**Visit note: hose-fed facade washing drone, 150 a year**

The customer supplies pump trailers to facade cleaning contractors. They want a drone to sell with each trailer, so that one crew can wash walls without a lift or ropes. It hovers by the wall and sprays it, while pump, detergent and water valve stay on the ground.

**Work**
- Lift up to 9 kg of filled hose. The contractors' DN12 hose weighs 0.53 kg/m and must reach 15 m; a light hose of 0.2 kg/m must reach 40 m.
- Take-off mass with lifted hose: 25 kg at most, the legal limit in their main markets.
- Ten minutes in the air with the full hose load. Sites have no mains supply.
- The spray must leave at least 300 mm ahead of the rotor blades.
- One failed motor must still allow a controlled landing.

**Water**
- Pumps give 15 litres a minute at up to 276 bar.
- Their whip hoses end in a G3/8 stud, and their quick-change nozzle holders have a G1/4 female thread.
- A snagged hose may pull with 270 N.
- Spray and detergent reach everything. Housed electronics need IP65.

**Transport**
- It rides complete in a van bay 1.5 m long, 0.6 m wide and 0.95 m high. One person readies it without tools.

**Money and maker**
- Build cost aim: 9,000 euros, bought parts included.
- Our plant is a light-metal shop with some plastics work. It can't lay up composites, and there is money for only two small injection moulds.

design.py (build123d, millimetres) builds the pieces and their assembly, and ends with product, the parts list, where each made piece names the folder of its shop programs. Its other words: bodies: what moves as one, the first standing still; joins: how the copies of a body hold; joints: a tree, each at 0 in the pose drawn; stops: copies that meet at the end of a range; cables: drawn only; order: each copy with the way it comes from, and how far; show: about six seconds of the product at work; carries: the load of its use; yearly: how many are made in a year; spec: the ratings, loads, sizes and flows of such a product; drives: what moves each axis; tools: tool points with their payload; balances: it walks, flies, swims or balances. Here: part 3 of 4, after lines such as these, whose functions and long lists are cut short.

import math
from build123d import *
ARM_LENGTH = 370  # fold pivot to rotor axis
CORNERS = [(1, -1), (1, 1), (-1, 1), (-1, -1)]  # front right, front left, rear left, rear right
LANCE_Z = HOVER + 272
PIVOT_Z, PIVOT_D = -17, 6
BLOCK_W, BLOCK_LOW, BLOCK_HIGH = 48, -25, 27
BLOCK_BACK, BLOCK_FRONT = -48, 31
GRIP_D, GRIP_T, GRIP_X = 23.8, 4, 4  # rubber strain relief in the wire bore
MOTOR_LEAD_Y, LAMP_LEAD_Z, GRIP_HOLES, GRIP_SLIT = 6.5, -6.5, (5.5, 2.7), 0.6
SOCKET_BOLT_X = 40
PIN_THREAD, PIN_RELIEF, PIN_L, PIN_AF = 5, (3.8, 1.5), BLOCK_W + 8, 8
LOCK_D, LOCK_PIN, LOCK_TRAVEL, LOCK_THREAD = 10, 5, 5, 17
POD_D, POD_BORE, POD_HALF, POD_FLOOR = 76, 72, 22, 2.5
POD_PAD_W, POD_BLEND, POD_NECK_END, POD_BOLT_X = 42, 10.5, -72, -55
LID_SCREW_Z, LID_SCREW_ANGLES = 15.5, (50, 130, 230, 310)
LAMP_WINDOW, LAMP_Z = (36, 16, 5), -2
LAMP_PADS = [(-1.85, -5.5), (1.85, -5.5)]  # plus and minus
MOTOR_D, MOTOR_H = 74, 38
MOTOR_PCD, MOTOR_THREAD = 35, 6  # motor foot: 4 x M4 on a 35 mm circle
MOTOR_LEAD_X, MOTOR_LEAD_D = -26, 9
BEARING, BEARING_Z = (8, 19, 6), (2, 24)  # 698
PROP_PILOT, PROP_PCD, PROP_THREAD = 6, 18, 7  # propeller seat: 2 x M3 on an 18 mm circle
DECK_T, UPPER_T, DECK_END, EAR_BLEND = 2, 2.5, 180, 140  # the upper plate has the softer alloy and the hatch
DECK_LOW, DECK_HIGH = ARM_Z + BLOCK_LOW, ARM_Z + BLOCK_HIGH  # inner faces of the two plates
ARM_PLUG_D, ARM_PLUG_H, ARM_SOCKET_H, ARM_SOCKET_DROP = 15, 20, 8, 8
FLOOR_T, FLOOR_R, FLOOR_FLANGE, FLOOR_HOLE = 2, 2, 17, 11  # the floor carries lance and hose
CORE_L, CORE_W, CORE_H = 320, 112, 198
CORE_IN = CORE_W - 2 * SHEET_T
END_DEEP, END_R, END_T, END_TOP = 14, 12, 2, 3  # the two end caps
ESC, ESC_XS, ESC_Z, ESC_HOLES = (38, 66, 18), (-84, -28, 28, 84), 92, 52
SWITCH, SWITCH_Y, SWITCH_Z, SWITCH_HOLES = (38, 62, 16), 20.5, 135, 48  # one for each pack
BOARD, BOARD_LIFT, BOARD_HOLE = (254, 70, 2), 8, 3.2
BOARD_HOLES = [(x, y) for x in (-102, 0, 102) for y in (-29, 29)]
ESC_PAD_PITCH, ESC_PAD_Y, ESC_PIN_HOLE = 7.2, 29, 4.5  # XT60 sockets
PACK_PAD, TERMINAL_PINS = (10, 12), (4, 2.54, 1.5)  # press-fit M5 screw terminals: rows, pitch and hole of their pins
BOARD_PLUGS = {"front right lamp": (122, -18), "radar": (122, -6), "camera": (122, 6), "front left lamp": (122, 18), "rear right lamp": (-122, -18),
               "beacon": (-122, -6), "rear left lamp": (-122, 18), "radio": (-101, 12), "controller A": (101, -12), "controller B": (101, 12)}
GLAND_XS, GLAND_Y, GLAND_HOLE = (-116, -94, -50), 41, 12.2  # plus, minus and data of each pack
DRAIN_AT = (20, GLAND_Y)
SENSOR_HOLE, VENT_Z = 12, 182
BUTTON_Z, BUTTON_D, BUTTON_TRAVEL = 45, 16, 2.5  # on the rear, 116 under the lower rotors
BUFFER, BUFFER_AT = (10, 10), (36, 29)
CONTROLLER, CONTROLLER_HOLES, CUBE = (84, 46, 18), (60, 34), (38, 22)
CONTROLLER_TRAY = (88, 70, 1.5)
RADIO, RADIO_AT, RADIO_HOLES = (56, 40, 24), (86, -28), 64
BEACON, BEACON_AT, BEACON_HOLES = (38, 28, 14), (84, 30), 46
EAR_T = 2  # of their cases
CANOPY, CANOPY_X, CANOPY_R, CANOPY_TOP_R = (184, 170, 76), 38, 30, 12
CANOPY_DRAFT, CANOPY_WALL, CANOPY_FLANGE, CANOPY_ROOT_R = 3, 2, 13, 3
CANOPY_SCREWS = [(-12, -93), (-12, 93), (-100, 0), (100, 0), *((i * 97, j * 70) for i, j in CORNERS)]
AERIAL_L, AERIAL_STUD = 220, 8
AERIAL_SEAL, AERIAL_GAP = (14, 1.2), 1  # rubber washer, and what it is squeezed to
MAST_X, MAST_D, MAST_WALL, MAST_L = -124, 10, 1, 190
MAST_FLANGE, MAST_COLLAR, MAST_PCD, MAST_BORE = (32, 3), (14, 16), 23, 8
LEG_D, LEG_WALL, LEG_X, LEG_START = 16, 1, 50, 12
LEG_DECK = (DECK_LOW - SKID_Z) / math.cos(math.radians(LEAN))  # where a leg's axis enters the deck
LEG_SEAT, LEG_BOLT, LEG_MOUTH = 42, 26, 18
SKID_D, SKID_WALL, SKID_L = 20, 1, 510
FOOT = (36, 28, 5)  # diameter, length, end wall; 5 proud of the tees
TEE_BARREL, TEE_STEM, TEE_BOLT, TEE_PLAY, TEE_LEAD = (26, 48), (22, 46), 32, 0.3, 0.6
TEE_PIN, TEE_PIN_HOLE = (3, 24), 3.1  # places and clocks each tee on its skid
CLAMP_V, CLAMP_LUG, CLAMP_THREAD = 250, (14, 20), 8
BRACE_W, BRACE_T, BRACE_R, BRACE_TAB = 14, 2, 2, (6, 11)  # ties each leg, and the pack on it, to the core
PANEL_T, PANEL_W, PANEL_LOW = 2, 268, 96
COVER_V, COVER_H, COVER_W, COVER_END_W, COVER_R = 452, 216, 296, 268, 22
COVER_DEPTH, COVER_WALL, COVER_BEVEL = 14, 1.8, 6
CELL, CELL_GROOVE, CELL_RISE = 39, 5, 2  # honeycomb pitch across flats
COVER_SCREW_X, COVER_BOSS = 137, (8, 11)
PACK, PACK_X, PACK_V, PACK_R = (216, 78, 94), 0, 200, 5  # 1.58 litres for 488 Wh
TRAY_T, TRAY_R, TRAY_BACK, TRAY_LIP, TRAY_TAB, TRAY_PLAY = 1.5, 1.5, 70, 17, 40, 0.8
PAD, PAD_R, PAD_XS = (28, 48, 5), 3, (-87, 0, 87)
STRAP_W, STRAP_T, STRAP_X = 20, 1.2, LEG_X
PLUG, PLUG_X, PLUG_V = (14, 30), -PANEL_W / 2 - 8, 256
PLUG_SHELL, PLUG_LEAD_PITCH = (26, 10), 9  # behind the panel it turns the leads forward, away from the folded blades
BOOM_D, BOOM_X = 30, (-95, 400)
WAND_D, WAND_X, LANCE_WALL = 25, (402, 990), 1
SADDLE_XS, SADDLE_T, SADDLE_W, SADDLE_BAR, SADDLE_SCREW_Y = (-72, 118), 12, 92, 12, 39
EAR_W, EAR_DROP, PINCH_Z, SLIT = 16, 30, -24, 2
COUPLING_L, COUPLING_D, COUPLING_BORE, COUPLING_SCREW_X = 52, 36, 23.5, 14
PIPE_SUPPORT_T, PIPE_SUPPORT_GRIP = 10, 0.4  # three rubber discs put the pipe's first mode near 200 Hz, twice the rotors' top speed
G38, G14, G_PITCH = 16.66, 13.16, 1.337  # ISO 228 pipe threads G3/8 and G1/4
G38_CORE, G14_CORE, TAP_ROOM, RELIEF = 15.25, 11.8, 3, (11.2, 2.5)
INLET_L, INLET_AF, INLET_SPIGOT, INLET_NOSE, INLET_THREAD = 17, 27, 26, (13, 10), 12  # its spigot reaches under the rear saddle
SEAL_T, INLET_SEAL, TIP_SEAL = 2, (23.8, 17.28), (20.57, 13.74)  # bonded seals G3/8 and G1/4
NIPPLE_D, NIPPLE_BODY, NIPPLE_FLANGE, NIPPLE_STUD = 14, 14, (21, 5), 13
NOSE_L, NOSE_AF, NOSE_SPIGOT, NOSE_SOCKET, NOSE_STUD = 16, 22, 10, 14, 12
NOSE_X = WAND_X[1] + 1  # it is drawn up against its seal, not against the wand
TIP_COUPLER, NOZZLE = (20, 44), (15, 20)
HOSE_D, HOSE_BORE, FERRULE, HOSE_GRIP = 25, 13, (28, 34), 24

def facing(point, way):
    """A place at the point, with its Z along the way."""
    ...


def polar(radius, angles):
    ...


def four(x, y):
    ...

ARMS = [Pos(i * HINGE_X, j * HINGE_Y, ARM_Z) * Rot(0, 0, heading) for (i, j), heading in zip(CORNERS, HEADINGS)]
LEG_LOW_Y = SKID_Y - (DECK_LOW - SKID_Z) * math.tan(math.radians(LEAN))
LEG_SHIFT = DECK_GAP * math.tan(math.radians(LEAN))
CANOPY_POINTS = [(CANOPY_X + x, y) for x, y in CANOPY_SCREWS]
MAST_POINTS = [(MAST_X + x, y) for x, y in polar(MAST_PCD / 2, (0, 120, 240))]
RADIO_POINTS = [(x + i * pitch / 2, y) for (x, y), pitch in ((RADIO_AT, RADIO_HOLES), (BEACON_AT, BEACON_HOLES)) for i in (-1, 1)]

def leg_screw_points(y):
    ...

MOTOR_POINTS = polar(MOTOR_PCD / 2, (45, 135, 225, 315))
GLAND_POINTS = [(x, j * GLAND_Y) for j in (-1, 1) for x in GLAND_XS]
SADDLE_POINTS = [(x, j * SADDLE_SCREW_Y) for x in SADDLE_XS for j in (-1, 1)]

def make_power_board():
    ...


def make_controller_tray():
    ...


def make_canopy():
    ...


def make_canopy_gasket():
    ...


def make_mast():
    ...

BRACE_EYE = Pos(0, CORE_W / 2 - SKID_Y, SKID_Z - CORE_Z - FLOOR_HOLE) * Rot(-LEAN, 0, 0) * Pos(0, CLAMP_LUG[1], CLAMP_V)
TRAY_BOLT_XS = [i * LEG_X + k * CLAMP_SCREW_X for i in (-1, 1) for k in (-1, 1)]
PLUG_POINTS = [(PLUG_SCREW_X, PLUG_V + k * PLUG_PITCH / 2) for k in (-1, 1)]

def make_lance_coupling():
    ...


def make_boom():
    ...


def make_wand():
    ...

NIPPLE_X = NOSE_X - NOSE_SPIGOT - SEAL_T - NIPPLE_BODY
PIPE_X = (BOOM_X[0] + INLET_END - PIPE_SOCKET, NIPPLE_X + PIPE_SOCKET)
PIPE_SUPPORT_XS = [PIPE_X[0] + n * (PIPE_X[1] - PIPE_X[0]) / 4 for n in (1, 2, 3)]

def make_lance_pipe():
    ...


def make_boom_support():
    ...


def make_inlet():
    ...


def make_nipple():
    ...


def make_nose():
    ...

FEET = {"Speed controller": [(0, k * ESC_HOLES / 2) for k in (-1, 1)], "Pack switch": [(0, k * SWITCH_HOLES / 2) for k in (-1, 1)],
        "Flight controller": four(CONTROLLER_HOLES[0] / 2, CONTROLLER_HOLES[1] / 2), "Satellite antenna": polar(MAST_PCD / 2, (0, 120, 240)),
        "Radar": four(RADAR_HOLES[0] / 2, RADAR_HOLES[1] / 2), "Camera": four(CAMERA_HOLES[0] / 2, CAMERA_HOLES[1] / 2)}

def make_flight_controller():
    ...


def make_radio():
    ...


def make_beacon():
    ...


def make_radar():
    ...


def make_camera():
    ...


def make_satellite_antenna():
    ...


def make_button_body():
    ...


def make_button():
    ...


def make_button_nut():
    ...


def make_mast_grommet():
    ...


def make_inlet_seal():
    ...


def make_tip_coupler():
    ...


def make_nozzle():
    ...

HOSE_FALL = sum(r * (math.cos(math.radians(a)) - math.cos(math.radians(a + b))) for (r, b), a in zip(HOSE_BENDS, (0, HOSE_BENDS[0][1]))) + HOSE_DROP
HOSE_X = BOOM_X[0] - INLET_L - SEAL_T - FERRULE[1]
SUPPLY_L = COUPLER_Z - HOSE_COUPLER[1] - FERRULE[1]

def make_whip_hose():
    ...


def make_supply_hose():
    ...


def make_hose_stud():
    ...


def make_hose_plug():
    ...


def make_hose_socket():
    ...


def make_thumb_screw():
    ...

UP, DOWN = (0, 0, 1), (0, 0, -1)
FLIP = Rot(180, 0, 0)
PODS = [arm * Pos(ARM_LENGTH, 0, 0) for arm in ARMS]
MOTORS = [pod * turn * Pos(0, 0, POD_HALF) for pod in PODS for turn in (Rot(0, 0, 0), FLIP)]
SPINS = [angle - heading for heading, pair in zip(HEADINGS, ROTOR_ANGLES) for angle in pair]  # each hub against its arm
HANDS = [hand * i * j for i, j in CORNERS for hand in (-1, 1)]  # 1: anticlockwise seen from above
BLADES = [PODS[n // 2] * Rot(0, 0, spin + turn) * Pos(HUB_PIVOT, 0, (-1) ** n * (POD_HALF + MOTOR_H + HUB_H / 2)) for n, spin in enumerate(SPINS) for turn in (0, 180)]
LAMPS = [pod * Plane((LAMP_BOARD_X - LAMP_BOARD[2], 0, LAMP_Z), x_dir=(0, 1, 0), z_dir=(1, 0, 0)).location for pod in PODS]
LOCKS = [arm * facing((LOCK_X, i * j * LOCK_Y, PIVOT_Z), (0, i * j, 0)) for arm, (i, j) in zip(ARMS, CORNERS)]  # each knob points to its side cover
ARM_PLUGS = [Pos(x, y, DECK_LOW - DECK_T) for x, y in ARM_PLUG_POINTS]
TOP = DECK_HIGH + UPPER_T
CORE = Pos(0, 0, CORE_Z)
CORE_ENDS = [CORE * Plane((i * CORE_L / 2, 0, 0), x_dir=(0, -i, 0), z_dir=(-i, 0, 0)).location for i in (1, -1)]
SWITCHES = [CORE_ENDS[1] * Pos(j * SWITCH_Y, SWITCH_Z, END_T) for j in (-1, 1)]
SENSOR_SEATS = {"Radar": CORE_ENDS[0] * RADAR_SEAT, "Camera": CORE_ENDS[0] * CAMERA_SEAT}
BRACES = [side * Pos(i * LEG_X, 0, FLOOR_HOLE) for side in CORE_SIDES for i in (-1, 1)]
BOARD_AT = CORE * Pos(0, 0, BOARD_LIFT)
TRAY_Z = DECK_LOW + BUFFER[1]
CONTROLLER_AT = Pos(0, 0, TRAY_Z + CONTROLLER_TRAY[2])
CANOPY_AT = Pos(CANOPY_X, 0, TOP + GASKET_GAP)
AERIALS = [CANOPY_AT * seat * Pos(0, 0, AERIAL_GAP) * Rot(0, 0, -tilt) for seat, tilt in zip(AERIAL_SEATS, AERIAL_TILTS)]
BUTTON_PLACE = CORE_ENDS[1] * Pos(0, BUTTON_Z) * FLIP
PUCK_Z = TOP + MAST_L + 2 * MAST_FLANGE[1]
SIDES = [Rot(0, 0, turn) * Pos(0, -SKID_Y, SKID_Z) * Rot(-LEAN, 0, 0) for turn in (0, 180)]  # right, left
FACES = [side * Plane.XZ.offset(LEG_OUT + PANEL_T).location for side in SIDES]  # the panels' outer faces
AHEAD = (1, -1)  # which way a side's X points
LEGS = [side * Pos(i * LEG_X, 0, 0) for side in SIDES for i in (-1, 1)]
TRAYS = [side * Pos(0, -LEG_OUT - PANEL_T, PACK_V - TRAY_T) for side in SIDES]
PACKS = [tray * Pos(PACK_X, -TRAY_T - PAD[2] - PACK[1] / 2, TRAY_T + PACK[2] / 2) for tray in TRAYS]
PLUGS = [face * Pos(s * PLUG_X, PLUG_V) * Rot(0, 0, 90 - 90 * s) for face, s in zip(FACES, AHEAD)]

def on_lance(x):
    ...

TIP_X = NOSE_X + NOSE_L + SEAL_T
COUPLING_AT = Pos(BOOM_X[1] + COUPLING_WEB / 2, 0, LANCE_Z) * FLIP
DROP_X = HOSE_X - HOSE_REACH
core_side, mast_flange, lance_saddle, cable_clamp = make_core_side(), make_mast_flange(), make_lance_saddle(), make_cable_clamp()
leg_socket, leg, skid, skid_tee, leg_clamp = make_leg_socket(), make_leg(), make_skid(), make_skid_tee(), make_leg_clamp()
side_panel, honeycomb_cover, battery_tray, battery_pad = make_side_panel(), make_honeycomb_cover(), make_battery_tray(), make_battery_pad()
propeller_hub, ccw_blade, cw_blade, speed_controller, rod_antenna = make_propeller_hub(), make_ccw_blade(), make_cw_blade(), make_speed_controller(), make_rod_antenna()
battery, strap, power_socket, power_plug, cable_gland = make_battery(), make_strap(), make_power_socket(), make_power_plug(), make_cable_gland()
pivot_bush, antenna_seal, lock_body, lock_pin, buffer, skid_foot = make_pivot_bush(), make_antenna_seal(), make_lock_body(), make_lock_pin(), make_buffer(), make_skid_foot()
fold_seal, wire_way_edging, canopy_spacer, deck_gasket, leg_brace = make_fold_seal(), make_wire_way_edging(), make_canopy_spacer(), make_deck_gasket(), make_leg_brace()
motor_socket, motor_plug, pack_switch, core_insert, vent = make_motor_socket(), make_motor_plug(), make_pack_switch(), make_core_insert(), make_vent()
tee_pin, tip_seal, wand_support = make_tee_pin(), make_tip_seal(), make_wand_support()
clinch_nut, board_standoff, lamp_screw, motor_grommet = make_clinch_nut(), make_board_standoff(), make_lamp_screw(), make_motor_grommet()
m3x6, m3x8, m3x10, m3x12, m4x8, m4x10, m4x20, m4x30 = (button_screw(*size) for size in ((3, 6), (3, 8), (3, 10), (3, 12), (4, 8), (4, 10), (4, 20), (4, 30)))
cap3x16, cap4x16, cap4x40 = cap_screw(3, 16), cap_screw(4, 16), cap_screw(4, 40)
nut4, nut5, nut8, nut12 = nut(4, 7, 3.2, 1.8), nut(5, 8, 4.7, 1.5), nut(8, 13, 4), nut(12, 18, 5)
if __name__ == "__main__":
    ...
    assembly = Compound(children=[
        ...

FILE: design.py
        *[place * facing((x, y, -END_T), DOWN) * m3x6 for place in SWITCHES for x, y in FEET["Pack switch"]],  # Switch screw
        BOARD_AT * make_power_board(),  # Power board-1
        *[CORE * Pos(x, y) * board_standoff for x, y in BOARD_HOLES],  # Board standoff
        *[BOARD_AT * Pos(x, y, BOARD[2]) * m3x8 for x, y in BOARD_HOLES],  # Board screw
        *[CORE * facing((x, y, 0), DOWN) * cable_gland for x, y in GLAND_POINTS],  # Cable gland
        *[CORE * Pos(x, y, FLOOR_T) * nut12 for x, y in GLAND_POINTS],  # Gland nut
        CORE * Pos(*DRAIN_AT) * FLIP * vent,  # Drain plug-1
        CORE * Pos(*DRAIN_AT, FLOOR_T) * nut12,  # Drain nut-1
        SENSOR_SEATS["Radar"] * FLIP * make_radar(),  # Radar-1
        SENSOR_SEATS["Camera"] * FLIP * make_camera(),  # Camera-1
        *[seat * Pos(x, y, END_T) * m3x6 for name, seat in SENSOR_SEATS.items() for x, y in FEET[name]],  # Sensor screw
        CORE_ENDS[1] * Pos(0, VENT_Z) * FLIP * vent,  # Vent-1
        CORE_ENDS[1] * Pos(0, VENT_Z, END_T) * nut12,  # Vent nut-1
        BUTTON_PLACE * make_button_body(),  # Button body-1
        BUTTON_PLACE * make_button(),  # Button-1
        BUTTON_PLACE * make_button_nut(),  # Button nut-1

        *[Pos(x, y, DECK_LOW) * buffer for x, y in four(*BUFFER_AT)],  # Damper
        *[facing((x, y, z), way) * nut4 for z, way in ((DECK_LOW - DECK_T, DOWN), (TRAY_Z + CONTROLLER_TRAY[2], UP)) for x, y in four(*BUFFER_AT)],  # Damper nut
        Pos(0, 0, TRAY_Z) * make_controller_tray(),  # Controller tray-1
        CONTROLLER_AT * make_flight_controller(),  # Flight controller-1
        *[facing((x, y, TRAY_Z), DOWN) * m3x6 for x, y in FEET["Flight controller"]],  # Controller screw
        Pos(*RADIO_AT, TOP) * make_radio(),  # Radio-1
        Pos(*BEACON_AT, TOP) * make_beacon(),  # Beacon-1
        *[Pos(x, y, TOP + EAR_T) * m3x6 for x, y in RADIO_POINTS],  # Radio screw
        *[facing((x, y, DECK_HIGH), DOWN) * clinch_nut for x, y in CANOPY_POINTS + MAST_POINTS + RADIO_POINTS],  # Deck nut
        Pos(CANOPY_X, 0, TOP) * make_canopy_gasket(),  # Canopy gasket-1
        *[Pos(x, y, TOP) * canopy_spacer for x, y in CANOPY_POINTS],  # Canopy spacer
        CANOPY_AT * make_canopy(),  # Canopy-1
        *[CANOPY_AT * Pos(x, y, CANOPY_WALL) * m3x8 for x, y in CANOPY_SCREWS],  # Canopy screw
        *[place * rod_antenna for place in AERIALS],  # Rod antenna
        *[place * FLIP * antenna_seal for place in AERIALS],  # Antenna seal
        *[place * facing((0, 0, -AERIAL_GAP - CANOPY_WALL), DOWN) * nut8 for place in AERIALS],  # Antenna nut
        *[Pos(MAST_X, 0, z) * turn * mast_flange for z, turn in ((TOP, Rot(0, 0, 0)), (PUCK_Z, FLIP))],  # Mast flange
        Pos(MAST_X, 0, TOP + MAST_FLANGE[1]) * make_mast(),  # Mast-1
        Pos(MAST_X, 0, DECK_HIGH) * make_mast_grommet(),  # Mast grommet-1
        Pos(MAST_X, 0, PUCK_Z) * make_satellite_antenna(),  # Satellite antenna-1
        *[facing((x, y, z), way) * m3x8 for z, way in ((TOP + MAST_FLANGE[1], UP), (PUCK_Z - MAST_FLANGE[1], DOWN)) for x, y in MAST_POINTS],  # Mast screw

        *[place * Pos(0, 0, LEG_DECK) * leg_socket for place in LEGS],  # Leg socket
        *[facing((x, y, z), way) * m4x10 for z, way, at in ((DECK_LOW - DECK_T, DOWN, LEG_LOW_Y), (TOP, UP, LEG_LOW_Y - LEG_SHIFT)) for x, y in leg_screw_points(at)],  # Leg socket screw
        *[place * Pos(0, 0, LEG_START) * leg for place in LEGS],  # Leg
        *[place * skid_tee for place in LEGS],  # Skid tee
        *[place * facing((0, -TEE_STEM[0] / 2 - 0.5, TEE_BOLT), (0, -1, 0)) * m4x30 for place in LEGS],  # Tee bolt
        *[place * facing((0, TEE_STEM[0] / 2 + 0.5, TEE_BOLT), (0, 1, 0)) * nut4 for place in LEGS],  # Tee nut
        *[side * Plane.YZ.offset(-SKID_L / 2).location * Rot(0, 0, 90) * skid for side in SIDES],  # Skid
        *[place * facing((0, -TEE_PIN[1] / 2, 0), (0, 1, 0)) * tee_pin for place in LEGS],  # Tee pin
        *[side * facing((i * (SKID_L / 2 + FOOT[2]), 0, 0), (-i, 0, 0)) * skid_foot for side in SIDES for i in (-1, 1)],  # Skid foot
        *[place * Pos(0, 0, CLAMP_V) * leg_clamp for place in LEGS],  # Leg clamp
        *[place * leg_brace for place in BRACES],  # Leg brace
        *[place * facing((0, -BRACE_T, 0), (0, -1, 0)) * m3x8 for place in BRACES],  # Brace screw
        *[place * BRACE_EYE * facing((0, BRACE_T, 0), (0, 1, 0)) * m4x8 for place in BRACES],  # Lug screw
        *[face * turn * side_panel for face, turn in zip(FACES, (Pos(0, 0, -PANEL_T), Rot(0, 180, 0)))],  # Side panel
        *[face * Pos(i * LEG_X, LEG_DECK + LEG_BOLT) * m4x30 for face in FACES for i in (-1, 1)],  # Leg bolt
        *[face * Pos(0, COVER_V) * honeycomb_cover for face in FACES],  # Honeycomb cover
        *[face * Pos(i * COVER_SCREW_X, COVER_V, COVER_DEPTH - CELL_RISE) * m4x20 for face in FACES for i in (-1, 1)],  # Cover screw
        *[face * facing((i * COVER_SCREW_X, COVER_V, -PANEL_T), DOWN) * nut4 for face in FACES for i in (-1, 1)],  # Cover nut
        *[tray * battery_tray for tray in TRAYS],  # Battery tray
        *[face * Pos(x, CLAMP_V, TRAY_T) * m4x20 for face in FACES for x in TRAY_BOLT_XS],  # Tray screw
        *[face * Pos(x, PACK_V + TRAY_BACK - PAD[1] / 2 - 5, TRAY_T) * battery_pad for face in FACES for x in PAD_XS],  # Battery pad
        *[place * battery for place in PACKS],  # Battery
        *[tray * Pos(s * STRAP_X, 0, 0) * strap for tray, s in zip(TRAYS, AHEAD)],  # Strap
        *[place * power_socket for place in PLUGS],  # Power socket
        *[place * power_plug for place in PLUGS],  # Power plug
        *[face * Pos(s * x, y) * m3x8 for face, s in zip(FACES, AHEAD) for x, y in PLUG_POINTS],  # Socket screw

        *[Pos(x, 0, LANCE_Z) * lance_saddle for x in SADDLE_XS],  # Lance saddle
        *[CORE * Pos(x, y, FLOOR_T) * m4x10 for x, y in SADDLE_POINTS],  # Saddle screw
        *[facing((x, -EAR_W / 2, LANCE_Z + PINCH_Z), (0, -1, 0)) * cap4x16 for x in SADDLE_XS],  # Pinch screw
        COUPLING_AT * facing((-COUPLING_SCREW_X, EAR_W / 2, PINCH_Z), (0, 1, 0)) * cap4x16,  # Pinch screw-3
        COUPLING_AT * facing((COUPLING_SCREW_X, EAR_W / 2, PINCH_Z), (0, 1, 0)) * make_thumb_screw(),  # Thumb screw-1
        on_lance(BOOM_X[0]) * make_boom(),  # Boom-1
        COUPLING_AT * make_lance_coupling(),  # Lance coupling-1
        on_lance(WAND_X[0]) * make_wand(),  # Wand-1
        on_lance(BOOM_X[0]) * make_inlet(),  # Inlet-1
        on_lance(PIPE_X[0]) * make_lance_pipe(),  # Lance pipe-1
        on_lance(PIPE_SUPPORT_XS[0] - PIPE_SUPPORT_T / 2) * make_boom_support(),  # Boom support-1
        *[on_lance(x - PIPE_SUPPORT_T / 2) * wand_support for x in PIPE_SUPPORT_XS[1:]],  # Wand support

        on_lance(NIPPLE_X) * make_nipple(),  # Nipple-1
        on_lance(NOSE_X) * make_nose(),  # Nose-1
        *[on_lance(x) * tip_seal for x in (TIP_X - SEAL_T, NIPPLE_X + NIPPLE_BODY)],  # Tip seal
        on_lance(HOSE_X + FERRULE[1]) * make_inlet_seal(),  # Inlet seal-1
        on_lance(TIP_X) * make_tip_coupler(),  # Tip coupler-1
        on_lance(TIP_X + TIP_COUPLER[1]) * make_nozzle(),  # Nozzle-1
        on_lance(HOSE_X) * make_hose_stud(),  # Hose stud-1
        Pos(HOSE_X, 0, LANCE_Z) * make_whip_hose(),  # Whip hose-1
        Pos(DROP_X, 0, LANCE_Z - HOSE_FALL) * FLIP * make_hose_plug(),  # Hose plug-1
        Pos(DROP_X, 0, SUPPLY_L) * make_hose_socket(),  # Hose socket-1
        Pos(DROP_X, 0, 0) * make_supply_hose(),  # Supply hose-1
    ])


# ================================================================ product
def made(folder, material, finish, **more):
    return {"folder": folder, "material": material, "finish": finish, **more}


def bought(name, material, finish, grams, **more):
    return {"bought": name, "material": material, "finish": finish, "grams": grams, **more}


def standard(name):
    return {"bought": name, "finish": "stainless steel"}


def thread(male, d, pitch, start, end, x=0, y=0):
    return {"male": male, "d": d, "pitch": pitch, "from": [x, y, start], "to": [x, y, end]}


def sealed_unit(piece, name, material, finish, grams):
    return {piece: bought(name, material, finish, grams, threads=[thread(False, 3, 0.5, 0, 6, x, y) for x, y in FEET[piece]])}


def copies(piece, count, group=0):
    """The names of one group of so many copies."""
    return [f"{piece}-{group * count + n + 1}" for n in range(count)]


def spot(place, *point):
    return list((place * Pos(*point)).position)


def way(place, *direction):
    return list((place * Pos(*direction)).position - place.position)


AL, SHEET_AL, STRONG_AL, LAMINATE, STAINLESS = "aluminium 6061-T6", "aluminium 5052-H32", "aluminium 7075-T6", "phenolic laminate", "stainless steel 316"
BLACK = "black anodised"
MOTOR = "brushless outrunner motor 6215, 170 KV, 12S, 1200 W continuous, 1800 W peak, IP55"
PROPELLER = "folding propeller 22 x 8 inch, carbon composite, with friction pivots"
PLUNGER = "index plunger M10x1, pin 5, travel 5, hardened pin, no rest position"
BUTTON = "panel push button 16 mm, two poles, latching, flush, 3 A, IP67, with panel seal"
GLAND = "black nylon gland M12 x 1.5 for 3 to 6.5 mm wire, IP68, with seal and lock nut"
VENT = "membrane vent M12 x 1.5, IP67, with seal and lock nut"
DRAIN = "one-way drain plug M12 x 1.5, IP66, with seal and slotted lock nut"
CONNECTOR = "latching battery connector, 2 poles of 150 A and 4 data pins, IP67, panel socket and plug"
ARM_CONNECTOR = "keyed motor connector, 3 poles of 40 A and 2 of 2 A, snap-in panel socket and plug"
WHIP = "pressure washer whip hose DN12, 280 bar, swivelling G3/8 stud and quick-coupler plug"
SUPPLY = "pressure washer hose DN12, 280 bar, with quick-coupler socket, FKM seal"
TIP = "ball-lock quick coupler G1/4, 350 bar, with fan nozzle 15 degrees, FKM seal"

PIECES = {
    "Lower deck": made("lower_deck", STRONG_AL, BLACK), "Upper deck": made("upper_deck", AL, BLACK),  # the upper deck is soft enough for clinch nuts
    "Side wall": made("side_wall", "PA12", "black plastic"), "End wall": made("end_wall", "PA12", "black plastic"), "Deck gasket": made("deck_gasket", "foam", "black foam"),
    "Standoff": made("standoff", AL, BLACK), "Hinge block": made("hinge_block", AL, BLACK), "Arm socket": made("arm_socket", AL, BLACK),
    "Pivot pin": made("pivot_pin", "stainless steel 420", "stainless steel", threads=[thread(True, PIN_THREAD, 0.8, -BLOCK_W, -PIN_L)]),
    "Lock spacer": made("lock_spacer", AL, BLACK), "Arm tube": made("arm_tube", AL, BLACK),
    "Cable clamp": made("cable_clamp", "rubber EPDM", "black rubber"), "Fold seal": made("fold_seal", "foam", "black foam"),
    "Motor pod": made("motor_pod", AL, BLACK), "Pod lid": made("pod_lid", AL, BLACK),
    "Green lens": made("lens", "PC", "#58d890 plastic"), "Red lens": made("lens", "PC", "#f06a6a plastic"), "Lamp board": made("lamp_board", "FR4", "white plastic"),
    "Core side": made("core_side", SHEET_AL, BLACK), "Core floor": made("core_floor", SHEET_AL, BLACK),
    "Core front": made("core_front", "PA12", "black plastic"), "Core rear": made("core_rear", "PA12", "black plastic"), "Core gasket": made("core_gasket", "foam", "black foam"),
    "Power board": made("power_board", "FR4", "green plastic"), "Controller tray": made("controller_tray", SHEET_AL, "aluminium"),
    "Canopy": made("canopy", "ASA", "#55585c plastic"), "Canopy gasket": made("canopy_gasket", "foam", "black foam"),
    "Mast": made("mast", STRONG_AL, BLACK), "Mast flange": made("mast_flange", AL, BLACK),
    "Leg socket": made("leg_socket", AL, BLACK), "Leg": made("leg", STRONG_AL, BLACK), "Skid": made("skid", STRONG_AL, BLACK),
    "Skid tee": made("skid_tee", "PA12", "black plastic"), "Leg clamp": made("leg_clamp", AL, BLACK), "Leg brace": made("leg_brace", SHEET_AL, BLACK),
    "Side panel": made("side_panel", LAMINATE, "#1c2026 plastic"), "Honeycomb cover": made("honeycomb_cover", "ASA", "#33373b plastic"),
    "Battery tray": made("battery_tray", SHEET_AL, BLACK), "Battery pad": made("battery_pad", "rubber EPDM", "black rubber"),
    "Lance saddle": made("lance_saddle", AL, BLACK), "Lance coupling": made("lance_coupling", AL, BLACK),
    "Boom": made("boom", STRONG_AL, BLACK), "Wand": made("wand", STRONG_AL, BLACK), "Lance pipe": made("lance_pipe", STAINLESS, "stainless steel"),
    "Inlet": made("inlet", STAINLESS, "stainless steel", threads=[thread(False, G38, G_PITCH, -INLET_L, INLET_THREAD - INLET_L)]),
    "Boom support": made("boom_support", "rubber EPDM", "black rubber"), "Wand support": made("wand_support", "rubber EPDM", "black rubber"),
    "Nipple": made("nipple", STAINLESS, "stainless steel", threads=[thread(True, G14, G_PITCH, NIPPLE_BODY + RELIEF[1], NIPPLE_BODY + NIPPLE_STUD)]),
    "Nose": made("nose", "brass C360", "brass", threads=[thread(False, G14, G_PITCH, -NOSE_SPIGOT, NOSE_SOCKET - NOSE_SPIGOT), thread(True, G14, G_PITCH, NOSE_L + RELIEF[1], NOSE_L + NOSE_STUD)]),

    "Motor base": bought(MOTOR, "aluminium", "aluminium", 66, threads=[thread(False, 4, 0.7, 0, MOTOR_THREAD, x, y) for x, y in MOTOR_POINTS]),
    "Motor stator": bought(MOTOR, "copper on silicon steel", "copper", 150),
    "Motor bearing": bought(MOTOR, "stainless steel", "stainless steel", 7),
    "Motor grommet": bought(MOTOR, "rubber", "black rubber", 0.3),
    "Motor can": bought(MOTOR, "steel and neodymium", "black", 72),
    "Motor cap": bought(MOTOR, "aluminium and steel", "aluminium", 48, threads=[thread(False, 3, 0.5, MOTOR_H, MOTOR_H - PROP_THREAD, 0, j * PROP_PCD / 2) for j in (-1, 1)]),
    "Propeller hub": bought(PROPELLER, "aluminium", "black", 20),
    "CCW blade": bought(PROPELLER, "carbon composite", "black plastic", 22), "CW blade": bought(PROPELLER, "carbon composite", "black plastic", 22),
    **sealed_unit("Speed controller", "brushless speed controller 60 A, 12S, potted, with XT60 lead, telemetry, and speed and current limits", "aluminium", "black", 73),
    **sealed_unit("Pack switch", "two-way solid-state battery switch 150 A, 60 V, back-to-back MOSFETs, potted, with soft start, voltage match, stop input, current and voltage sensor, CAN", "aluminium", "black", 70),
    "Motor socket": bought(ARM_CONNECTOR, "PA6", "black plastic", 3.5), "Motor plug": bought(ARM_CONNECTOR, "PA6", "yellow plastic", 3.5),
    **sealed_unit("Flight controller", "flight controller 5 V, triple inertial sensors, two supply inputs with voltage sense, CAN", "aluminium", "#e07820 paint", 75),
    **sealed_unit("Radar", "distance radar 60 GHz, 12 V, 2 W, IP67, with face seal", "aluminium with a plastic radome", "black", 70),
    **sealed_unit("Camera", "pilot's camera 12 V, 2 W, IP67, with face seal", "aluminium", "black", 35),
    **sealed_unit("Satellite antenna", "satellite receiver with compass and vented barometer, 5 V, CAN, IP66, with face seal", "plastic on an aluminium base", "black plastic", 50),
    "Radio": bought("control and video radio 2.4 GHz, 12 V, 4 W", "aluminium", "grey anodised", 70),
    "Beacon": bought("remote identification beacon 12 V, 0.5 W", "plastic", "black plastic", 20),
    "Rod antenna": bought("rod antenna 2.4 GHz with M8 panel stud", "plastic", "#404448 plastic", 20, threads=[thread(True, AERIAL_STUD, 1.25, 0, -12)]),
    "Antenna seal": bought("sealing washer 8 x 14 x 1.2", "rubber EPDM", "black rubber", 0.2),
    "Button body": bought(BUTTON, "stainless steel 304", "stainless steel", 13.7, threads=[thread(True, BUTTON_D, 1, 0, -15)]),
    "Button": bought(BUTTON, "stainless steel 304", "stainless steel", 2.3),
    "Button nut": bought(BUTTON, "nickel brass", "nickel", 2.4, threads=[thread(False, BUTTON_D, 1, -END_T, -END_T - 3)]),
    "Battery": bought("smart lithium battery pack 12S, 44.4 V, 11 Ah, 25 C, in an IP65 hard case, with protection board, fuse, thermistor and CAN", "PC-ABS case", "#7c8288 plastic", 2700),
    "Strap": bought("hook-and-loop strap 20 mm with buckle", "fabric", "#d8402e fabric", 12),
    "Power socket": bought(CONNECTOR, "PA6", "#c8302a plastic", 24, threads=[thread(False, 3, 0.5, -PANEL_T, -PANEL_T - 7, x - PLUG_X, y - PLUG_V) for x, y in PLUG_POINTS]),
    "Power plug": bought(CONNECTOR, "PA6", "#f0dcd6 plastic", 20),
    "Cable gland": bought(GLAND, "PA6", "black plastic", 4, threads=[thread(True, 12, 1.5, 0, -7)]),
    "Gland nut": bought(GLAND, "PA6", "black plastic", 1, threads=[thread(False, 12, 1.5, 0, 5)]),
    "Mast grommet": bought("rubber sleeve grommet for an 8 mm hole and 4 mm cable", "rubber", "black rubber", 0.4),
    "Wire way edging": bought("edge protection strip for 2 mm sheet, 320 mm", "rubber EPDM", "black rubber", 3),
    "Hatch edging": bought("edge protection strip for 2.5 mm sheet, 360 mm", "rubber EPDM", "black rubber", 3.4),
    **dict.fromkeys(("Canopy spacer", "Core spacer"), bought("spacer 3.2 x 5 x 2", "aluminium", "aluminium", 0.06)),
    "Vent": bought(VENT, "PA6", "black plastic", 3, threads=[thread(True, 12, 1.5, 0, -8)]),
    "Vent nut": bought(VENT, "PA6", "black plastic", 1, threads=[thread(False, 12, 1.5, 0, 5)]),
    "Drain plug": bought(DRAIN, "PA6", "black plastic", 3, threads=[thread(True, 12, 1.5, 0, -8)]),
    "Drain nut": bought(DRAIN, "PA6", "black plastic", 1, threads=[thread(False, 12, 1.5, 0, 5)]),
    "Thumb screw": bought("knurled thumb screw DIN 464 M4x16", "stainless steel", "blackened steel", 9, threads=[thread(True, 4, 0.7, 0, -16)]),
    "Tip coupler": bought(TIP, "stainless steel", "stainless steel", 50, threads=[thread(False, G14, G_PITCH, 0, NOSE_STUD + 1)]),
    "Tip seal": bought("bonded seal G1/4, 400 bar, FKM", "stainless steel", "stainless steel", 2.5),
    "Inlet seal": bought("bonded seal G3/8, 400 bar, FKM", "stainless steel", "stainless steel", 2.8),
    "Nozzle": bought(TIP, "stainless steel", "stainless steel", 22),
    "Hose stud": bought(WHIP, "stainless steel", "blackened steel", 70, threads=[thread(True, G38, G_PITCH, FERRULE[1], FERRULE[1] + INLET_THREAD)]),
    # Filled, this supply hose weighs 0.53 kg a metre, and the payload is 17 m of it; a light 8 mm hose of 0.2 kg a metre on the same coupler is lifted 45 m.
    "Whip hose": bought(WHIP, "braided thermoplastic", "#f0b422 plastic", 163), "Hose plug": bought(WHIP, "stainless steel", "stainless steel", 100),
    "Hose socket": bought(SUPPLY, "stainless steel", "stainless steel", 160), "Supply hose": bought(SUPPLY, "braided thermoplastic", "#f0b422 plastic", 95),
    "Lock body": bought(PLUNGER, "stainless steel", "stainless steel", 10, threads=[thread(True, LOCK_D, 1, -1, -LOCK_THREAD)]),
    "Lock pin": bought(PLUNGER, "stainless steel pin with a PA6 knob", "black", 10),
    "Pivot bush": bought("flanged plain bush 6 x 8 x 8, flange 12, plastic", "filled pa6 with solid lubricant", "dark grey plastic", 0.35),
    "Damper": bought("silicone gel buffer mount 10 x 10 M4, two studs 10 mm, 0.5 N/mm", "silicone on steel studs", "black rubber", 3.7,
                     threads=[thread(True, 4, 0.7, 0, -10), thread(True, 4, 0.7, BUFFER[1], BUFFER[1] + 10)]),
    "Skid foot": bought("rubber ferrule for 20 mm tube, 36 across", "rubber EPDM", "black rubber", 25),
    # screws in metal and the lock bodies take threadlocker; cross bolts are only snugged, to 1 N m, against the thin tubes
    **{name: standard(size) for size, names in {
        "ISO7380 M3x6": ("Lid screw", "Core screw", "Speed controller screw", "Switch screw", "Sensor screw", "Controller screw", "Radio screw"),
        "ISO7380 M3x8": ("Board screw", "Mast screw", "Canopy screw", "Socket screw", "Brace screw"), "ISO7380 M3x10": ("Standoff screw",), "ISO7380 M3x12": ("Flange screw",),
        "ISO7380 M4x8": ("Motor screw", "Lug screw"), "ISO7380 M4x10": ("Block screw", "Leg socket screw", "Saddle screw"),
        "ISO7380 M4x20": ("Tray screw", "Cover screw"), "ISO7380 M4x30": ("Tee bolt", "Leg bolt"),
        "ISO4762 M3x16": ("Propeller screw",), "ISO4762 M4x16": ("Pinch screw",), "ISO4762 M4x40": ("Tube bolt",), "TAPPING 2.2x6.5": ("Lamp screw",),
        "INSERT M3x4": ("Core insert",), "ISO2338 3x24": ("Tee pin",), "ISO10511 M4": ("Tube nut", "Damper nut", "Tee nut", "Cover nut"), "ISO4035 M8": ("Antenna nut",),
        "CLINCH M3": ("Core nut", "Deck nut"), "STANDOFF M3x8": ("Board standoff",), "ISO7040 M5": ("Pivot nut",)}.items() for name in names},
}

ARM_NAMES = ["front right", "front left", "rear left", "rear right"]
ROTOR_NAMES = [f"{arm} {level} rotor" for arm in ARM_NAMES for level in ("upper", "lower")]
BLADE_NAMES = [f"{rotor[:-6]} blade {side}" for rotor in ROTOR_NAMES for side in "AB"]
BLADE_COPIES = [name for n, hand in enumerate(HANDS) for name in copies("CCW blade" if hand > 0 else "CW blade", 2, n // 2)]
LENSES = copies("Green lens", 2) + copies("Red lens", 2)
ON_ARM = {"Arm socket": 1, "Pivot bush": 2, "Cable clamp": 1, "Fold seal": 1, "Arm tube": 1, "Tube bolt": 2, "Tube nut": 2, "Motor pod": 1, "Pod lid": 1, "Lid screw": 4, "Lamp board": 1, "Lamp screw": 2,
          "Motor base": 2, "Motor stator": 2, "Motor bearing": 4, "Motor grommet": 2, "Motor screw": 8}
ON_ROTOR = {"Motor can": 1, "Motor cap": 1, "Propeller hub": 1, "Propeller screw": 2}
BODIES = {
    "frame": ["Lower deck-1"], "stop button": ["Button-1"],
    **{f"{name} arm": [LENSES[k], *(copy for piece, count in ON_ARM.items() for copy in copies(piece, count, k))] for k, name in enumerate(ARM_NAMES)},
    **{f"{name} lock": [f"Lock pin-{k + 1}"] for k, name in enumerate(ARM_NAMES)},
    **{name: [copy for piece, count in ON_ROTOR.items() for copy in copies(piece, count, n)] for n, name in enumerate(ROTOR_NAMES)},
    **{name: [copy] for name, copy in zip(BLADE_NAMES, BLADE_COPIES)},
}


def stowed(k):
    """An arm's hubs stand across it, and its four blades lie back along it."""
    rotors = {ROTOR_NAMES[n]: (90 - SPINS[n]) % 180 for n in (2 * k, 2 * k + 1)}
    blades = {BLADE_NAMES[2 * n + b]: 90 * (-1) ** b * (1 if (SPINS[n] + rotors[ROTOR_NAMES[n]]) % 360 < 180 else -1) for n in (2 * k, 2 * k + 1) for b in (0, 1)}
    return {**rotors, **blades}


JOINTS = [
    *[{"name": f"{name} lock", "type": "slide", "on": "frame", "moves": f"{name} lock", "at": spot(lock, 0, 0, 0), "axis": way(lock, *UP), "range": [0, LOCK_TRAVEL],
       "holds_by": [f"Lock pin-{k + 1}", f"Lock body-{k + 1}"]} for k, (name, lock) in enumerate(zip(ARM_NAMES, LOCKS))],
    # one hand pulls the knob and the other guides the arm, which locks both spread and folded
    *[{"name": f"{name} fold", "type": "hinge", "on": "frame", "moves": f"{name} arm", "at": spot(arm, 0, 0, PIVOT_Z), "axis": way(arm, 0, 1, 0), "range": [0, 90],
       "after": {f"{name} lock": LOCK_TRAVEL, **stowed(k)}, "holds_by": [f"Lock pin-{k + 1}", f"Arm socket-{k + 1}"]} for k, (name, arm) in enumerate(zip(ARM_NAMES, ARMS))],
    *[{"name": name, "type": "hinge", "on": f"{ARM_NAMES[n // 2]} arm", "moves": name, "at": spot(MOTORS[n], 0, 0, BEARING_Z[1]), "axis": UP} for n, name in enumerate(ROTOR_NAMES)],
    # a blade stays where it is put by its pivot's friction, and in flight by its own centrifugal pull
    *[{"name": name, "type": "hinge", "on": ROTOR_NAMES[n // 2], "moves": name, "at": spot(BLADES[n], 0, 0, 0), "axis": UP, "range": [-90, 90],
       "holds_by": [BLADE_COPIES[n], f"Propeller hub-{n // 2 + 1}"]} for n, name in enumerate(BLADE_NAMES)],
    {"name": "stop button", "type": "slide", "on": "frame", "moves": "stop button", "at": spot(BUTTON_PLACE, 0, 0, 2), "axis": way(BUTTON_PLACE, *DOWN), "range": [0, BUTTON_TRAVEL], "holds_by": ["Button-1", "Button body-1"]},
]

JOINS = [
    *[[nut_, sheet, "press"] for sheet, nuts in (("Core floor-1", copies("Core nut", 8)), ("Upper deck-1", copies("Deck nut", 15))) for nut_ in nuts],
    *[[post, "Core floor-1", "press"] for post in copies("Board standoff", 6)],
    *[[insert, cap, "press"] for n, cap in enumerate(("Core front-1", "Core rear-1")) for insert in copies("Core insert", 6, n)],  # set hot
    *[[end, side, "glue"] for end in copies("End wall", 2) for side in copies("Side wall", 2)],
    *[[gasket, end, "glue"] for gasket in copies("Deck gasket", 2) for end in copies("End wall", 2)],
    *[[socket, "Lower deck-1", "snap"] for socket in copies("Motor socket", 8)],
    *[[f"Motor plug-{n + 1}", f"Motor socket-{n + 1}", "press"] for n in range(8)],  # held by its spring contacts
    *[[bush, f"Arm socket-{k + 1}", "press"] for k in range(4) for bush in (*copies("Pivot bush", 2, k), f"Cable clamp-{k + 1}")],
    *[[f"Arm tube-{k + 1}", f"{end}-{k + 1}", "glue"] for k in range(4) for end in ("Arm socket", "Motor pod")],
    *[[f"Fold seal-{k + 1}", f"Arm socket-{k + 1}", "glue"] for k in range(4)],
    *[[LENSES[k], f"Motor pod-{k + 1}", "glue"] for k in range(4)],
    # edging and grommet are pushed on, and hold by their rubber lips
    *[[strip, "Lower deck-1", "press"] for strip in copies("Wire way edging", 2)], ["Hatch edging-1", "Upper deck-1", "press"],
    ["Mast grommet-1", "Upper deck-1", "press"], ["Inlet-1", "Boom-1", "glue"],
    *[["Mast-1", flange, "glue"] for flange in copies("Mast flange", 2)],
    *[[tee, f"Skid-{s + 1}", "glue"] for s in (0, 1) for tee in copies("Skid tee", 2, s)],
    *[[f"Tee pin-{k + 1}", f"Skid tee-{k + 1}", "glue"] for k in range(4)],
    *[[foot, f"Skid-{s + 1}", "press"] for s in (0, 1) for foot in copies("Skid foot", 2, s)],
    *[[f"Leg clamp-{k + 1}", f"Leg-{k + 1}", "clamp"] for k in range(4)],
    *[[pad, f"Battery tray-{s + 1}", "glue"] for s in (0, 1) for pad in copies("Battery pad", 3, s)],
    *[[f"Strap-{s + 1}", f"Battery-{s + 1}", "tie"] for s in (0, 1)],  # drawn tight through its buckle and closed by hook and loop
    *[[clamp, "Boom-1", "clamp"] for clamp in (*copies("Lance saddle", 2), "Lance coupling-1")], ["Lance coupling-1", "Wand-1", "clamp"],
    ["Inlet-1", "Lance pipe-1", "weld"], ["Nipple-1", "Lance pipe-1", "weld"],  # TIG socket welds
    *[[support, "Lance pipe-1", "glue"] for support in ("Boom support-1", *copies("Wand support", 2))],
    ["Hose stud-1", "Whip hose-1", "crimp"], ["Hose plug-1", "Whip hose-1", "crimp"], ["Hose socket-1", "Supply hose-1", "crimp"],
    ["Hose plug-1", "Hose socket-1", "snap"], ["Nozzle-1", "Tip coupler-1", "snap"],  # ball locks, freed by sliding their sleeves back
    *[[f"Power plug-{s + 1}", f"Power socket-{s + 1}", "snap"] for s in (0, 1)],  # freed by its thumb latch
]


def put(names, start=None, travel=30, **more):
    return {"put": [names] if isinstance(names, str) else names, **({"from": start, "travel": travel} if start else {}), **more}


def group(name, *steps):
    return {"group": name, "steps": list(steps)}


def motor_parts(n):
    return [f"Motor base-{n + 1}", f"Motor stator-{n + 1}", *copies("Motor bearing", 2, n), f"Motor grommet-{n + 1}", f"Motor can-{n + 1}", f"Motor cap-{n + 1}"]


def arm_steps(k):
    arm, name, n = ARMS[k], ARM_NAMES[k], k + 1
    out, inward, head = way(arm, 1, 0, 0), way(arm, -1, 0, 0), -CORNERS[k][0] * CORNERS[k][1]
    return [
        group(f"{name} lamp", put(LENSES[k]), put(f"Lamp board-{n}", inward, 10), put(copies("Lamp screw", 2, k), inward, 10)),
        group(f"{name} lid", put(f"Pod lid-{n}"), put(motor_parts(2 * k), UP), put(copies("Motor screw", 4, 2 * k), DOWN)),
        group(f"{name} pod", put(f"Motor pod-{n}"), put(motor_parts(2 * k + 1), DOWN), put(copies("Motor screw", 4, 2 * k + 1), UP, 50),
              put(f"@{name} lamp", path=[way(arm, -9, 0, 0), [0, 0, 45]]), put(f"@{name} lid", UP),
              *[put(screw, way(arm, x, y, 0), 12) for screw, (x, y) in zip(copies("Lid screw", 4, k), polar(1, LID_SCREW_ANGLES))]),
        group(f"{name} arm", put(f"Arm socket-{n}"), *[put(bush, way(arm, 0, j, 0), 12) for bush, j in zip(copies("Pivot bush", 2, k), (-1, 1))],
              put(f"Cable clamp-{n}", inward, 20), put(f"Fold seal-{n}", inward, 10), put(f"Arm tube-{n}", out, 50), put(f"@{name} pod", out, 50), put(copies("Tube bolt", 2, k), UP, 50), put(copies("Tube nut", 2, k), DOWN, 15)),
        put(f"@{name} arm", out, 40), put(f"Pivot pin-{n}", way(arm, 0, head, 0), 58), put(f"Pivot nut-{n}", way(arm, 0, -head, 0), 12),
        put(f"Lock spacer-{n}", way(arm, 0, -head, 0), 15), put([f"Lock body-{n}", f"Lock pin-{n}"], way(arm, 0, -head, 0)),
    ]


def leg_steps(s):
    side, name, n = SIDES[s], ("right", "left")[s], s + 1
    up, down, out, inward = way(side, 0, 0, 1), way(side, 0, 0, -1), way(side, 0, -1, 0), way(side, 0, 1, 0)
    ends = [way(side, i, 0, 0) for i in (-1, 1)]
    return [
        put(copies("Leg brace", 2, s), out, 12), put(copies("Brace screw", 2, s), (0, 2 * s - 1, 0), 12),
        *[step for k in (2 * n - 1, 2 * n) for step in (
            group(f"leg {k}", put(f"Skid tee-{k}"), put(f"Leg-{k}", up, 40), put(f"Tee bolt-{k}", out, 35), put(f"Tee nut-{k}", inward, 15), put(f"Leg clamp-{k}", up, 320)),
            put(f"@leg {k}", down, 55))],
        group(f"{name} panel", put(f"Side panel-{n}"), put(f"Power socket-{n}", inward), put(copies("Socket screw", 2, s), out, 15)),
        put(f"@{name} panel", out), put(copies("Leg bolt", 2, s), out, 35), put(copies("Lug screw", 2, s), inward, 12),
        put(f"Skid-{n}", ends[1], 350), put(copies("Tee pin", 2, s), out), *[put(foot, end, 35) for foot, end in zip(copies("Skid foot", 2, s), ends)],
        group(f"{name} tray", put(f"Battery tray-{n}"), put(copies("Battery pad", 3, s), out, 10)),
        put(f"@{name} tray", out), put(copies("Tray screw", 4, s), out, 25),
        put(f"Honeycomb cover-{n}", out), put(copies("Cover screw", 2, s), out), put(copies("Cover nut", 2, s), inward, 15),
    ]


FORWARD, BACK, RIGHT, LEFT = (1, 0, 0), (-1, 0, 0), (0, -1, 0), (0, 1, 0)


def clinched(nuts, from_outside=False):
    """Nuts that stand in turn on the right and on the left of the core."""
    right, left = (RIGHT, LEFT) if from_outside else (LEFT, RIGHT)
    return [put(nuts[0::2], right, 8), put(nuts[1::2], left, 8)]


def wall_steps(s):
    arms = [k for k, (i, j) in enumerate(CORNERS) if j == 2 * s - 1]
    inward, out = (LEFT, RIGHT) if s == 0 else (RIGHT, LEFT)
    return [group(f"core side {s + 1}", put(f"Core side-{s + 1}"), put([c for k in arms for c in copies("Speed controller", 2, k)], inward),
                  put([c for k in arms for c in copies("Speed controller screw", 4, k)], out, 12)),
            put(f"@core side {s + 1}", out, 40), put(copies("Core screw", 8, s), out, 12)]


# The core is wired from its open top, all by plugs and screw terminals, and its laps are bedded in non-setting sealant. The motor sockets hang on its
# leads, and snap into the lower deck as it is offered up. The arms are plugged in before the upper deck goes on, and can be unplugged through its hatch.
ORDER = [
    put("Lower deck-1"), put(copies("Wire way edging", 2), UP, 8),
    group("ring", put("End wall-1"), put(copies("Side wall", 2), BACK, 20), put("End wall-2", BACK, 20), put("Deck gasket-1", DOWN, 10), put("Deck gasket-2", UP, 10),
          *[put(f"Hinge block-{k + 1}", way(arm, *FORWARD), 45) for k, arm in enumerate(ARMS)]),
    put("@ring", UP), put(copies("Block screw", 16), DOWN, 15),
    put(copies("Leg socket", 4), UP), put(copies("Leg socket screw", 8), DOWN, 15),
    put(copies("Damper", 4), UP), put(copies("Damper nut", 4), DOWN, 15),
    group("controller", put("Controller tray-1"), put("Flight controller-1", UP), put(copies("Controller screw", 4), DOWN, 12)),
    put("@controller", UP), put(copies("Damper nut", 4, 1), UP, 15),
    group("core",
          put("Core floor-1"), *clinched(copies("Core nut", 8)), put(copies("Board standoff", 6), DOWN, 12),
          put([*copies("Cable gland", 6), "Drain plug-1"], DOWN, 12), put([*copies("Gland nut", 6), "Drain nut-1"], UP, 20),
          put(copies("Lance saddle", 2), DOWN), put(copies("Saddle screw", 4), UP, 20), put("Power board-1", UP), put(copies("Board screw", 6), UP, 15),
          group("core front", put("Core front-1"), *clinched(copies("Core insert", 6), True),
                *[step for n, (name, seat) in enumerate(SENSOR_SEATS.items()) for step in (put(f"{name}-1", way(seat, *DOWN)), put(copies("Sensor screw", 4, n), way(seat, *UP), 15))]),
          group("core rear", put("Core rear-1"), *clinched(copies("Core insert", 6, 1), True), put("Vent-1", BACK), put(["Button body-1", "Button-1"], BACK, 40),
                put(["Vent nut-1", "Button nut-1", *copies("Pack switch", 2)], FORWARD, 40), put(copies("Switch screw", 4), BACK, 12)),
          put("@core front", FORWARD), put("@core rear", BACK), *wall_steps(0), *wall_steps(1), put("Core gasket-1", UP, 10), put(copies("Core spacer", 8), UP, 10)),
    put(copies("Motor socket", 8), DOWN, 15), put("@core", DOWN), put(copies("Standoff", 8), UP), put(copies("Flange screw", 8), DOWN, 15),
    *[step for k in range(4) for step in arm_steps(k)], put(copies("Motor plug", 8), UP, 15),
    group("upper deck", put("Upper deck-1"), put(copies("Deck nut", 15), DOWN, 8), put("Mast grommet-1", DOWN, 8), put("Hatch edging-1", UP, 8)),
    put("@upper deck", UP), put(copies("Block screw", 16, 1) + copies("Leg socket screw", 8, 1) + copies("Standoff screw", 8), UP, 15),
    group("water pipe", put("Lance pipe-1"), put("Boom support-1", BACK, 280), put("Wand support-1", FORWARD, 540), put("Wand support-2", FORWARD, 280),
          put("Inlet-1", BACK, 15), put("Nipple-1", FORWARD, 15)),
    put("Boom-1", FORWARD, 240), put("Lance coupling-1", FORWARD), put("Wand-1", FORWARD), put([*copies("Pinch screw", 3), "Thumb screw-1"], RIGHT, 20),
    put("@water pipe", BACK, 1120), put("Tip seal-2", FORWARD, 20), put("Nose-1", FORWARD, 20), put("Tip seal-1", FORWARD, 20), put("Tip coupler-1", FORWARD, 20), put("Nozzle-1", FORWARD, 20),
    put("Inlet seal-1", BACK, 10), put(["Hose stud-1", "Whip hose-1", "Hose plug-1"], BACK, 20),
    *leg_steps(0), *leg_steps(1),
    put(["Radio-1", "Beacon-1"], UP), put(copies("Radio screw", 4), UP, 30),
    group("mast", put("Mast-1"), put("Mast flange-1", DOWN, 20), put("Mast flange-2", UP, 20), put("Satellite antenna-1", UP), put(copies("Mast screw", 3, 1), DOWN, 12)),
    put("@mast", UP), put(copies("Mast screw", 3), UP, 40),
    group("canopy", put("Canopy-1"), put(copies("Antenna seal", 2), way(AERIALS[0], *UP), 10), put(copies("Rod antenna", 2), way(AERIALS[0], *UP), 20), put(copies("Antenna nut", 2), way(AERIALS[0], *DOWN), 15)),
    put("Canopy gasket-1", UP), put(copies("Canopy spacer", 8), UP, 10), put("@canopy", UP, 50), put(copies("Canopy screw", 8), UP, 100),
    *[step for n in range(8) for step in (put([f"Propeller hub-{n + 1}", *BLADE_COPIES[2 * n:2 * n + 2]], (UP, DOWN)[n % 2], 15), put(copies("Propeller screw", 2, n), (UP, DOWN)[n % 2], 20))],
    *[step for s in (0, 1) for step in (put(f"Battery-{s + 1}", path=[way(SIDES[s], 0, 0, 20), way(SIDES[s], 0, -90, 0)]), put(f"Strap-{s + 1}", in_place="threaded"),
                                          put(f"Power plug-{s + 1}", way(SIDES[s], 0, -1, 0), 15))],
    put(["Hose socket-1", "Supply hose-1"], DOWN, 25),
]

# Electrics
# 44.4 V rail: two 12S 11 Ah packs, 81 A in hover at 25 kg and 250 A at full thrust, which is 125 A from each pack of 275. Each has its own fuse, protection
#   board and thermistor, and reaches the board's M5 terminals by two 8 AWG wires, a 150 A plug and a 150 A pack switch. A closed switch conducts both ways,
#   so the packs take up what braking rotors feed back. An open one blocks both ways, and closes only while its pack reports, onto a dead rail or one within
#   0.5 V of the pack: no full pack is joined to a flat one, and an empty socket is dead. One pack alone bears a hover and the landing.
# Motors: eight 60 A speed controllers, limited to 5,800 rpm and 35 A (1,550 W), plug into the board by 12 AWG pairs and XT60 plugs. Each feeds its motor by
#   three 14 AWG PTFE wires in one sleeve, through a plug in the deck, the fold and the arm tube. They read the rotor's position from the windings: there is
#   no encoder and no brake. Motor and lamp leads bow loosely through the deck, which gives the 30 mm that a folding arm draws.
# 12 V radio rail: a fused 1.5 A step-down converter that feeds only the radio (0.35 A).
# 12 V auxiliary rail: another, for four lamps, radar, camera and beacon (0.6 A), each behind a fuse of its own. A lamp's lead is a sheathed 26 AWG pair.
# 5 V rails A and B: two more, each on its own input of the flight controller (0.6 A), which feeds the satellite receiver and its barometer on the mast.
# Signals: the flight controller has a lead to each speed controller, and to radar, receiver, radio and beacon; the camera's video goes to the radio. Each
#   pack's charge, cells and temperature, and its switch's current and voltage, reach the controller by CAN; each 5 V lead carries the rail's divided voltage
#   too. It lands the aircraft on a low or lost pack, and refuses take-off while either pack switch is open. When a motor is lost, it shifts 20 N of thrust
#   from that corner, and 20 N from the one diagonally opposite, to the other two.
# Stop: the latching button low on the core's rear has a pole on each pack switch, and takes all power off the drives without the flight controller, which
#   starts again disarmed. In flight the pilot stops the motors from the transmitter.
# Each motor has bullet plugs in its pod, and each signal lead a keyed plug; a lead of several cores is one cable
RED, DARK, GREY = "red silicone", "black silicone", "grey plastic"
HERE = Pos(0, 0, 0)
DECK = Pos(0, 0, DECK_LOW)
BOARD_TOP = BOARD_LIFT + BOARD[2]
PLUG_TOP, XT60_TOP, TERMINAL_TOP = BOARD_TOP + 4.2, BOARD_TOP + 16, BOARD_TOP + 7
ESC_Y, ESC_TOP, ESC_FOOT = CORE_IN / 2 - 7, ESC_Z + ESC[1] / 2, ESC_Z - ESC[1] / 2
SWITCH_X, SWITCH_TOP, SWITCH_FOOT = END_T + 7 - CORE_L / 2, SWITCH_Z + SWITCH[1] / 2, SWITCH_Z - SWITCH[1] / 2


def stop(place, point, direction, body="frame"):
    return [body, spot(place, *point), list(Vector(way(place, *direction)).normalized())]


def cable(d, finish, *stops):
    return {"d": d, "finish": finish, "through": list(stops)}


def from_board(plug):
    return stop(CORE, (*BOARD_PLUGS[plug], PLUG_TOP), UP)


def along_arm(k, held, y, z):
    """From the deck through the fold and the cable clamp, and down the arm tube beside its two cross bolts."""
    arm, body = ARMS[k], f"{ARM_NAMES[k]} arm"
    return [stop(arm, (BLOCK_BACK - 12, *held), FORWARD), stop(arm, (GRIP_X, *held), FORWARD, body),
            *(stop(arm, (x, y, z), FORWARD, body) for x in (SOCKET_BOLT_X, ARM_LENGTH + POD_BOLT_X + 2))]


def arm_cables(k):
    (i, j), pod, body = CORNERS[k], PODS[k], f"{ARM_NAMES[k]} arm"
    out = []
    for n, (x, level) in enumerate(((i * ESC_XS[3], 1), (i * ESC_XS[2], -1))):
        plug, y = ARM_PLUGS[2 * k + n], level * i * j
        out += [cable(6, DARK, stop(CORE, (x - 6 * i, j * ESC_Y, ESC_TOP), UP), stop(plug, (0, 0, -ARM_SOCKET_DROP), UP)),
                cable(6, DARK, stop(plug, (0, 0, ARM_PLUG_H), UP), stop(DECK, (i * (52 - 16 * n), j * (37 - 3 * n), 40 + 5 * n), (i, -0.4 * j, 0.1 - 0.1 * n)),
                      stop(DECK, (i * 100, j * (21 - 11 * n), 28 + 4 * n), (i, 0.1 * j, -0.15)), *along_arm(k, (MOTOR_LEAD_Y * y, 0), 7.5 * y, 0),
                      stop(pod, (MOTOR_LEAD_X - 6.5, 4 * y, 5 * level), (1, -0.3 * y, level), body), stop(pod, (MOTOR_LEAD_X, 0, level * POD_HALF), (0, 0, level), body)),
                cable(2.5, GREY, stop(CORE, (x + 9 * i, j * ESC_Y, ESC_TOP), UP), stop(CORE, (x + (12 * n - 2) * i, j * (30 - 6 * n), ESC_TOP + 20), (0.3 * i * (2 * n - 1), -j, 0.8)),
                      stop(DECK, (i * 68, j * (20 - 8 * n), 0), UP), stop(CONTROLLER_AT, (i * CONTROLLER[0] / 2, j * (17 - 6 * n), 9), (-i, 0, 0))),
                *(cable(4, finish, stop(CORE, (x + side * ESC_PAD_PITCH / 2, j * ESC_PAD_Y, XT60_TOP), UP), stop(CORE, (x + side * ESC_PAD_PITCH / 2, j * ESC_Y, ESC_FOOT), UP))
                  for side, finish in ((-1, DARK), (1, RED)))]
    # the lamp shares the upper motor's plug
    plug, parted = ARM_PLUGS[2 * k], stop(pod, (0, 0, LAMP_Z + LAMP_PADS[0][1]), FORWARD, body)
    return [*out, cable(3, GREY, from_board(f"{ARM_NAMES[k]} lamp"), stop(CORE, (i * 84, j * 17, 118), (-0.7 * i, 0, 1)), stop(plug, (0, -4.6 * j, -ARM_SOCKET_DROP), UP)),
            cable(3, GREY, stop(plug, (0, -4.6 * j, ARM_PLUG_H), UP), stop(DECK, (i * 45, j * 32, 32), (i, -0.6 * j, 0)), stop(DECK, (i * 100, j * 15, 19), (i, 0.1 * j, -0.1)),
                  *along_arm(k, (0, LAMP_LEAD_Z), 5.5 * i * j, -9), stop(pod, (MOTOR_LEAD_X, 7 * i * j, -6), FORWARD, body), parted),
            *(cable(1, finish, parted, stop(LAMPS[k], (*pad, 0), UP, body)) for finish, pad in zip((RED, DARK), LAMP_PADS))]


def battery_cables(s):
    """Plus, minus and data of one pack. Behind the panel they run forward, out of the folded blades' way, before they cross to the core."""
    face, ahead, j = FACES[s], AHEAD[s], 2 * s - 1
    behind, out = -PANEL_T - PLUG_SHELL[1] / 2, []
    inside = [[stop(CORE, (-132, j * 36, 58), (-0.6, -0.15 * j, 1)), stop(CORE, (SWITCH_X, j * (SWITCH_Y + 10), SWITCH_FOOT), UP)],
              [stop(CORE, (-72, j * 48, 36), FORWARD), stop(CORE, (PACK_PAD[0] - 28, j * 47, 36), FORWARD), stop(CORE, (PACK_PAD[0], j * (PACK_PAD[1] + 4), TERMINAL_TOP + 2), (0, -j, -0.4))],
              [stop(CORE, (-62, j * 31, 60), (-0.6, -0.1 * j, 0.6)), stop(CORE, (SWITCH_X + 6, j * SWITCH_Y, SWITCH_FOOT), (-0.6, 0, 1))]]
    for n, (d, finish, x) in enumerate(zip((6.5, 6.5, 4), (RED, DARK, GREY), GLAND_XS)):
        v = PLUG_V + (1 - n) * PLUG_LEAD_PITCH
        out += [cable(d, finish, stop(face, (-ahead * PACK[0] / 2, v, 64), (-ahead, 0, 0)), stop(face, (ahead * PLUG_X, v, 34), DOWN)),
                cable(d, finish, stop(face, (ahead * (PLUG_X + PLUG_SHELL[0]), v, behind), (ahead, 0, 0)), stop(CORE, (-92 + 6 * n, j * 118, -42 - 6 * n), (0, -j, 0)),
                      stop(CORE, ((3 * x - 92 + 6 * n) / 4, j * 68, -46 - 3 * n), (0.5 * (n - 1), -j, 0)), stop(CORE, (x, j * GLAND_Y, -21), UP), stop(CORE, (x, j * GLAND_Y, 14), UP), *inside[n])]
    return [*out,
            cable(6.5, RED, stop(CORE, (SWITCH_X, j * (SWITCH_Y - 10), SWITCH_FOOT), DOWN), stop(CORE, (-112, j * 6, 76), (1, 0, -0.1)),
                  stop(CORE, (-PACK_PAD[0] - 32, j * 10, 50), (1, 0, -0.3)), stop(CORE, (-PACK_PAD[0], j * PACK_PAD[1], TERMINAL_TOP), DOWN)),
            cable(3, GREY, stop(BUTTON_PLACE, (4 * j, 0, -33), DOWN), stop(CORE, (-108, j * 25, 64), (0, 0.2 * j, 1)), stop(CORE, (SWITCH_X + 6, j * (SWITCH_Y + 4), SWITCH_FOOT), (-1, 0, 0.6))),
            cable(3, GREY, stop(CORE, (SWITCH_X, j * SWITCH_Y, SWITCH_TOP), UP), stop(CORE, (-120, j * 18, 184), (1, 0, 0.2)), stop(DECK, (-78, j * 9, 0), (0.4, 0, 1)),
                  stop(CONTROLLER_AT, (-CONTROLLER[0] / 2, j * 5, 6), FORWARD))]


def from_controller(x, y):
    return stop(CONTROLLER_AT, (x * (CONTROLLER[0] - 24) / 2, y, CONTROLLER[2]), UP)


ROOF = Pos(0, 0, TOP)
RADIO_BACK, BEACON_BACK = RADIO_AT[0] - RADIO[0] / 2, BEACON_AT[0] - BEACON[0] / 2
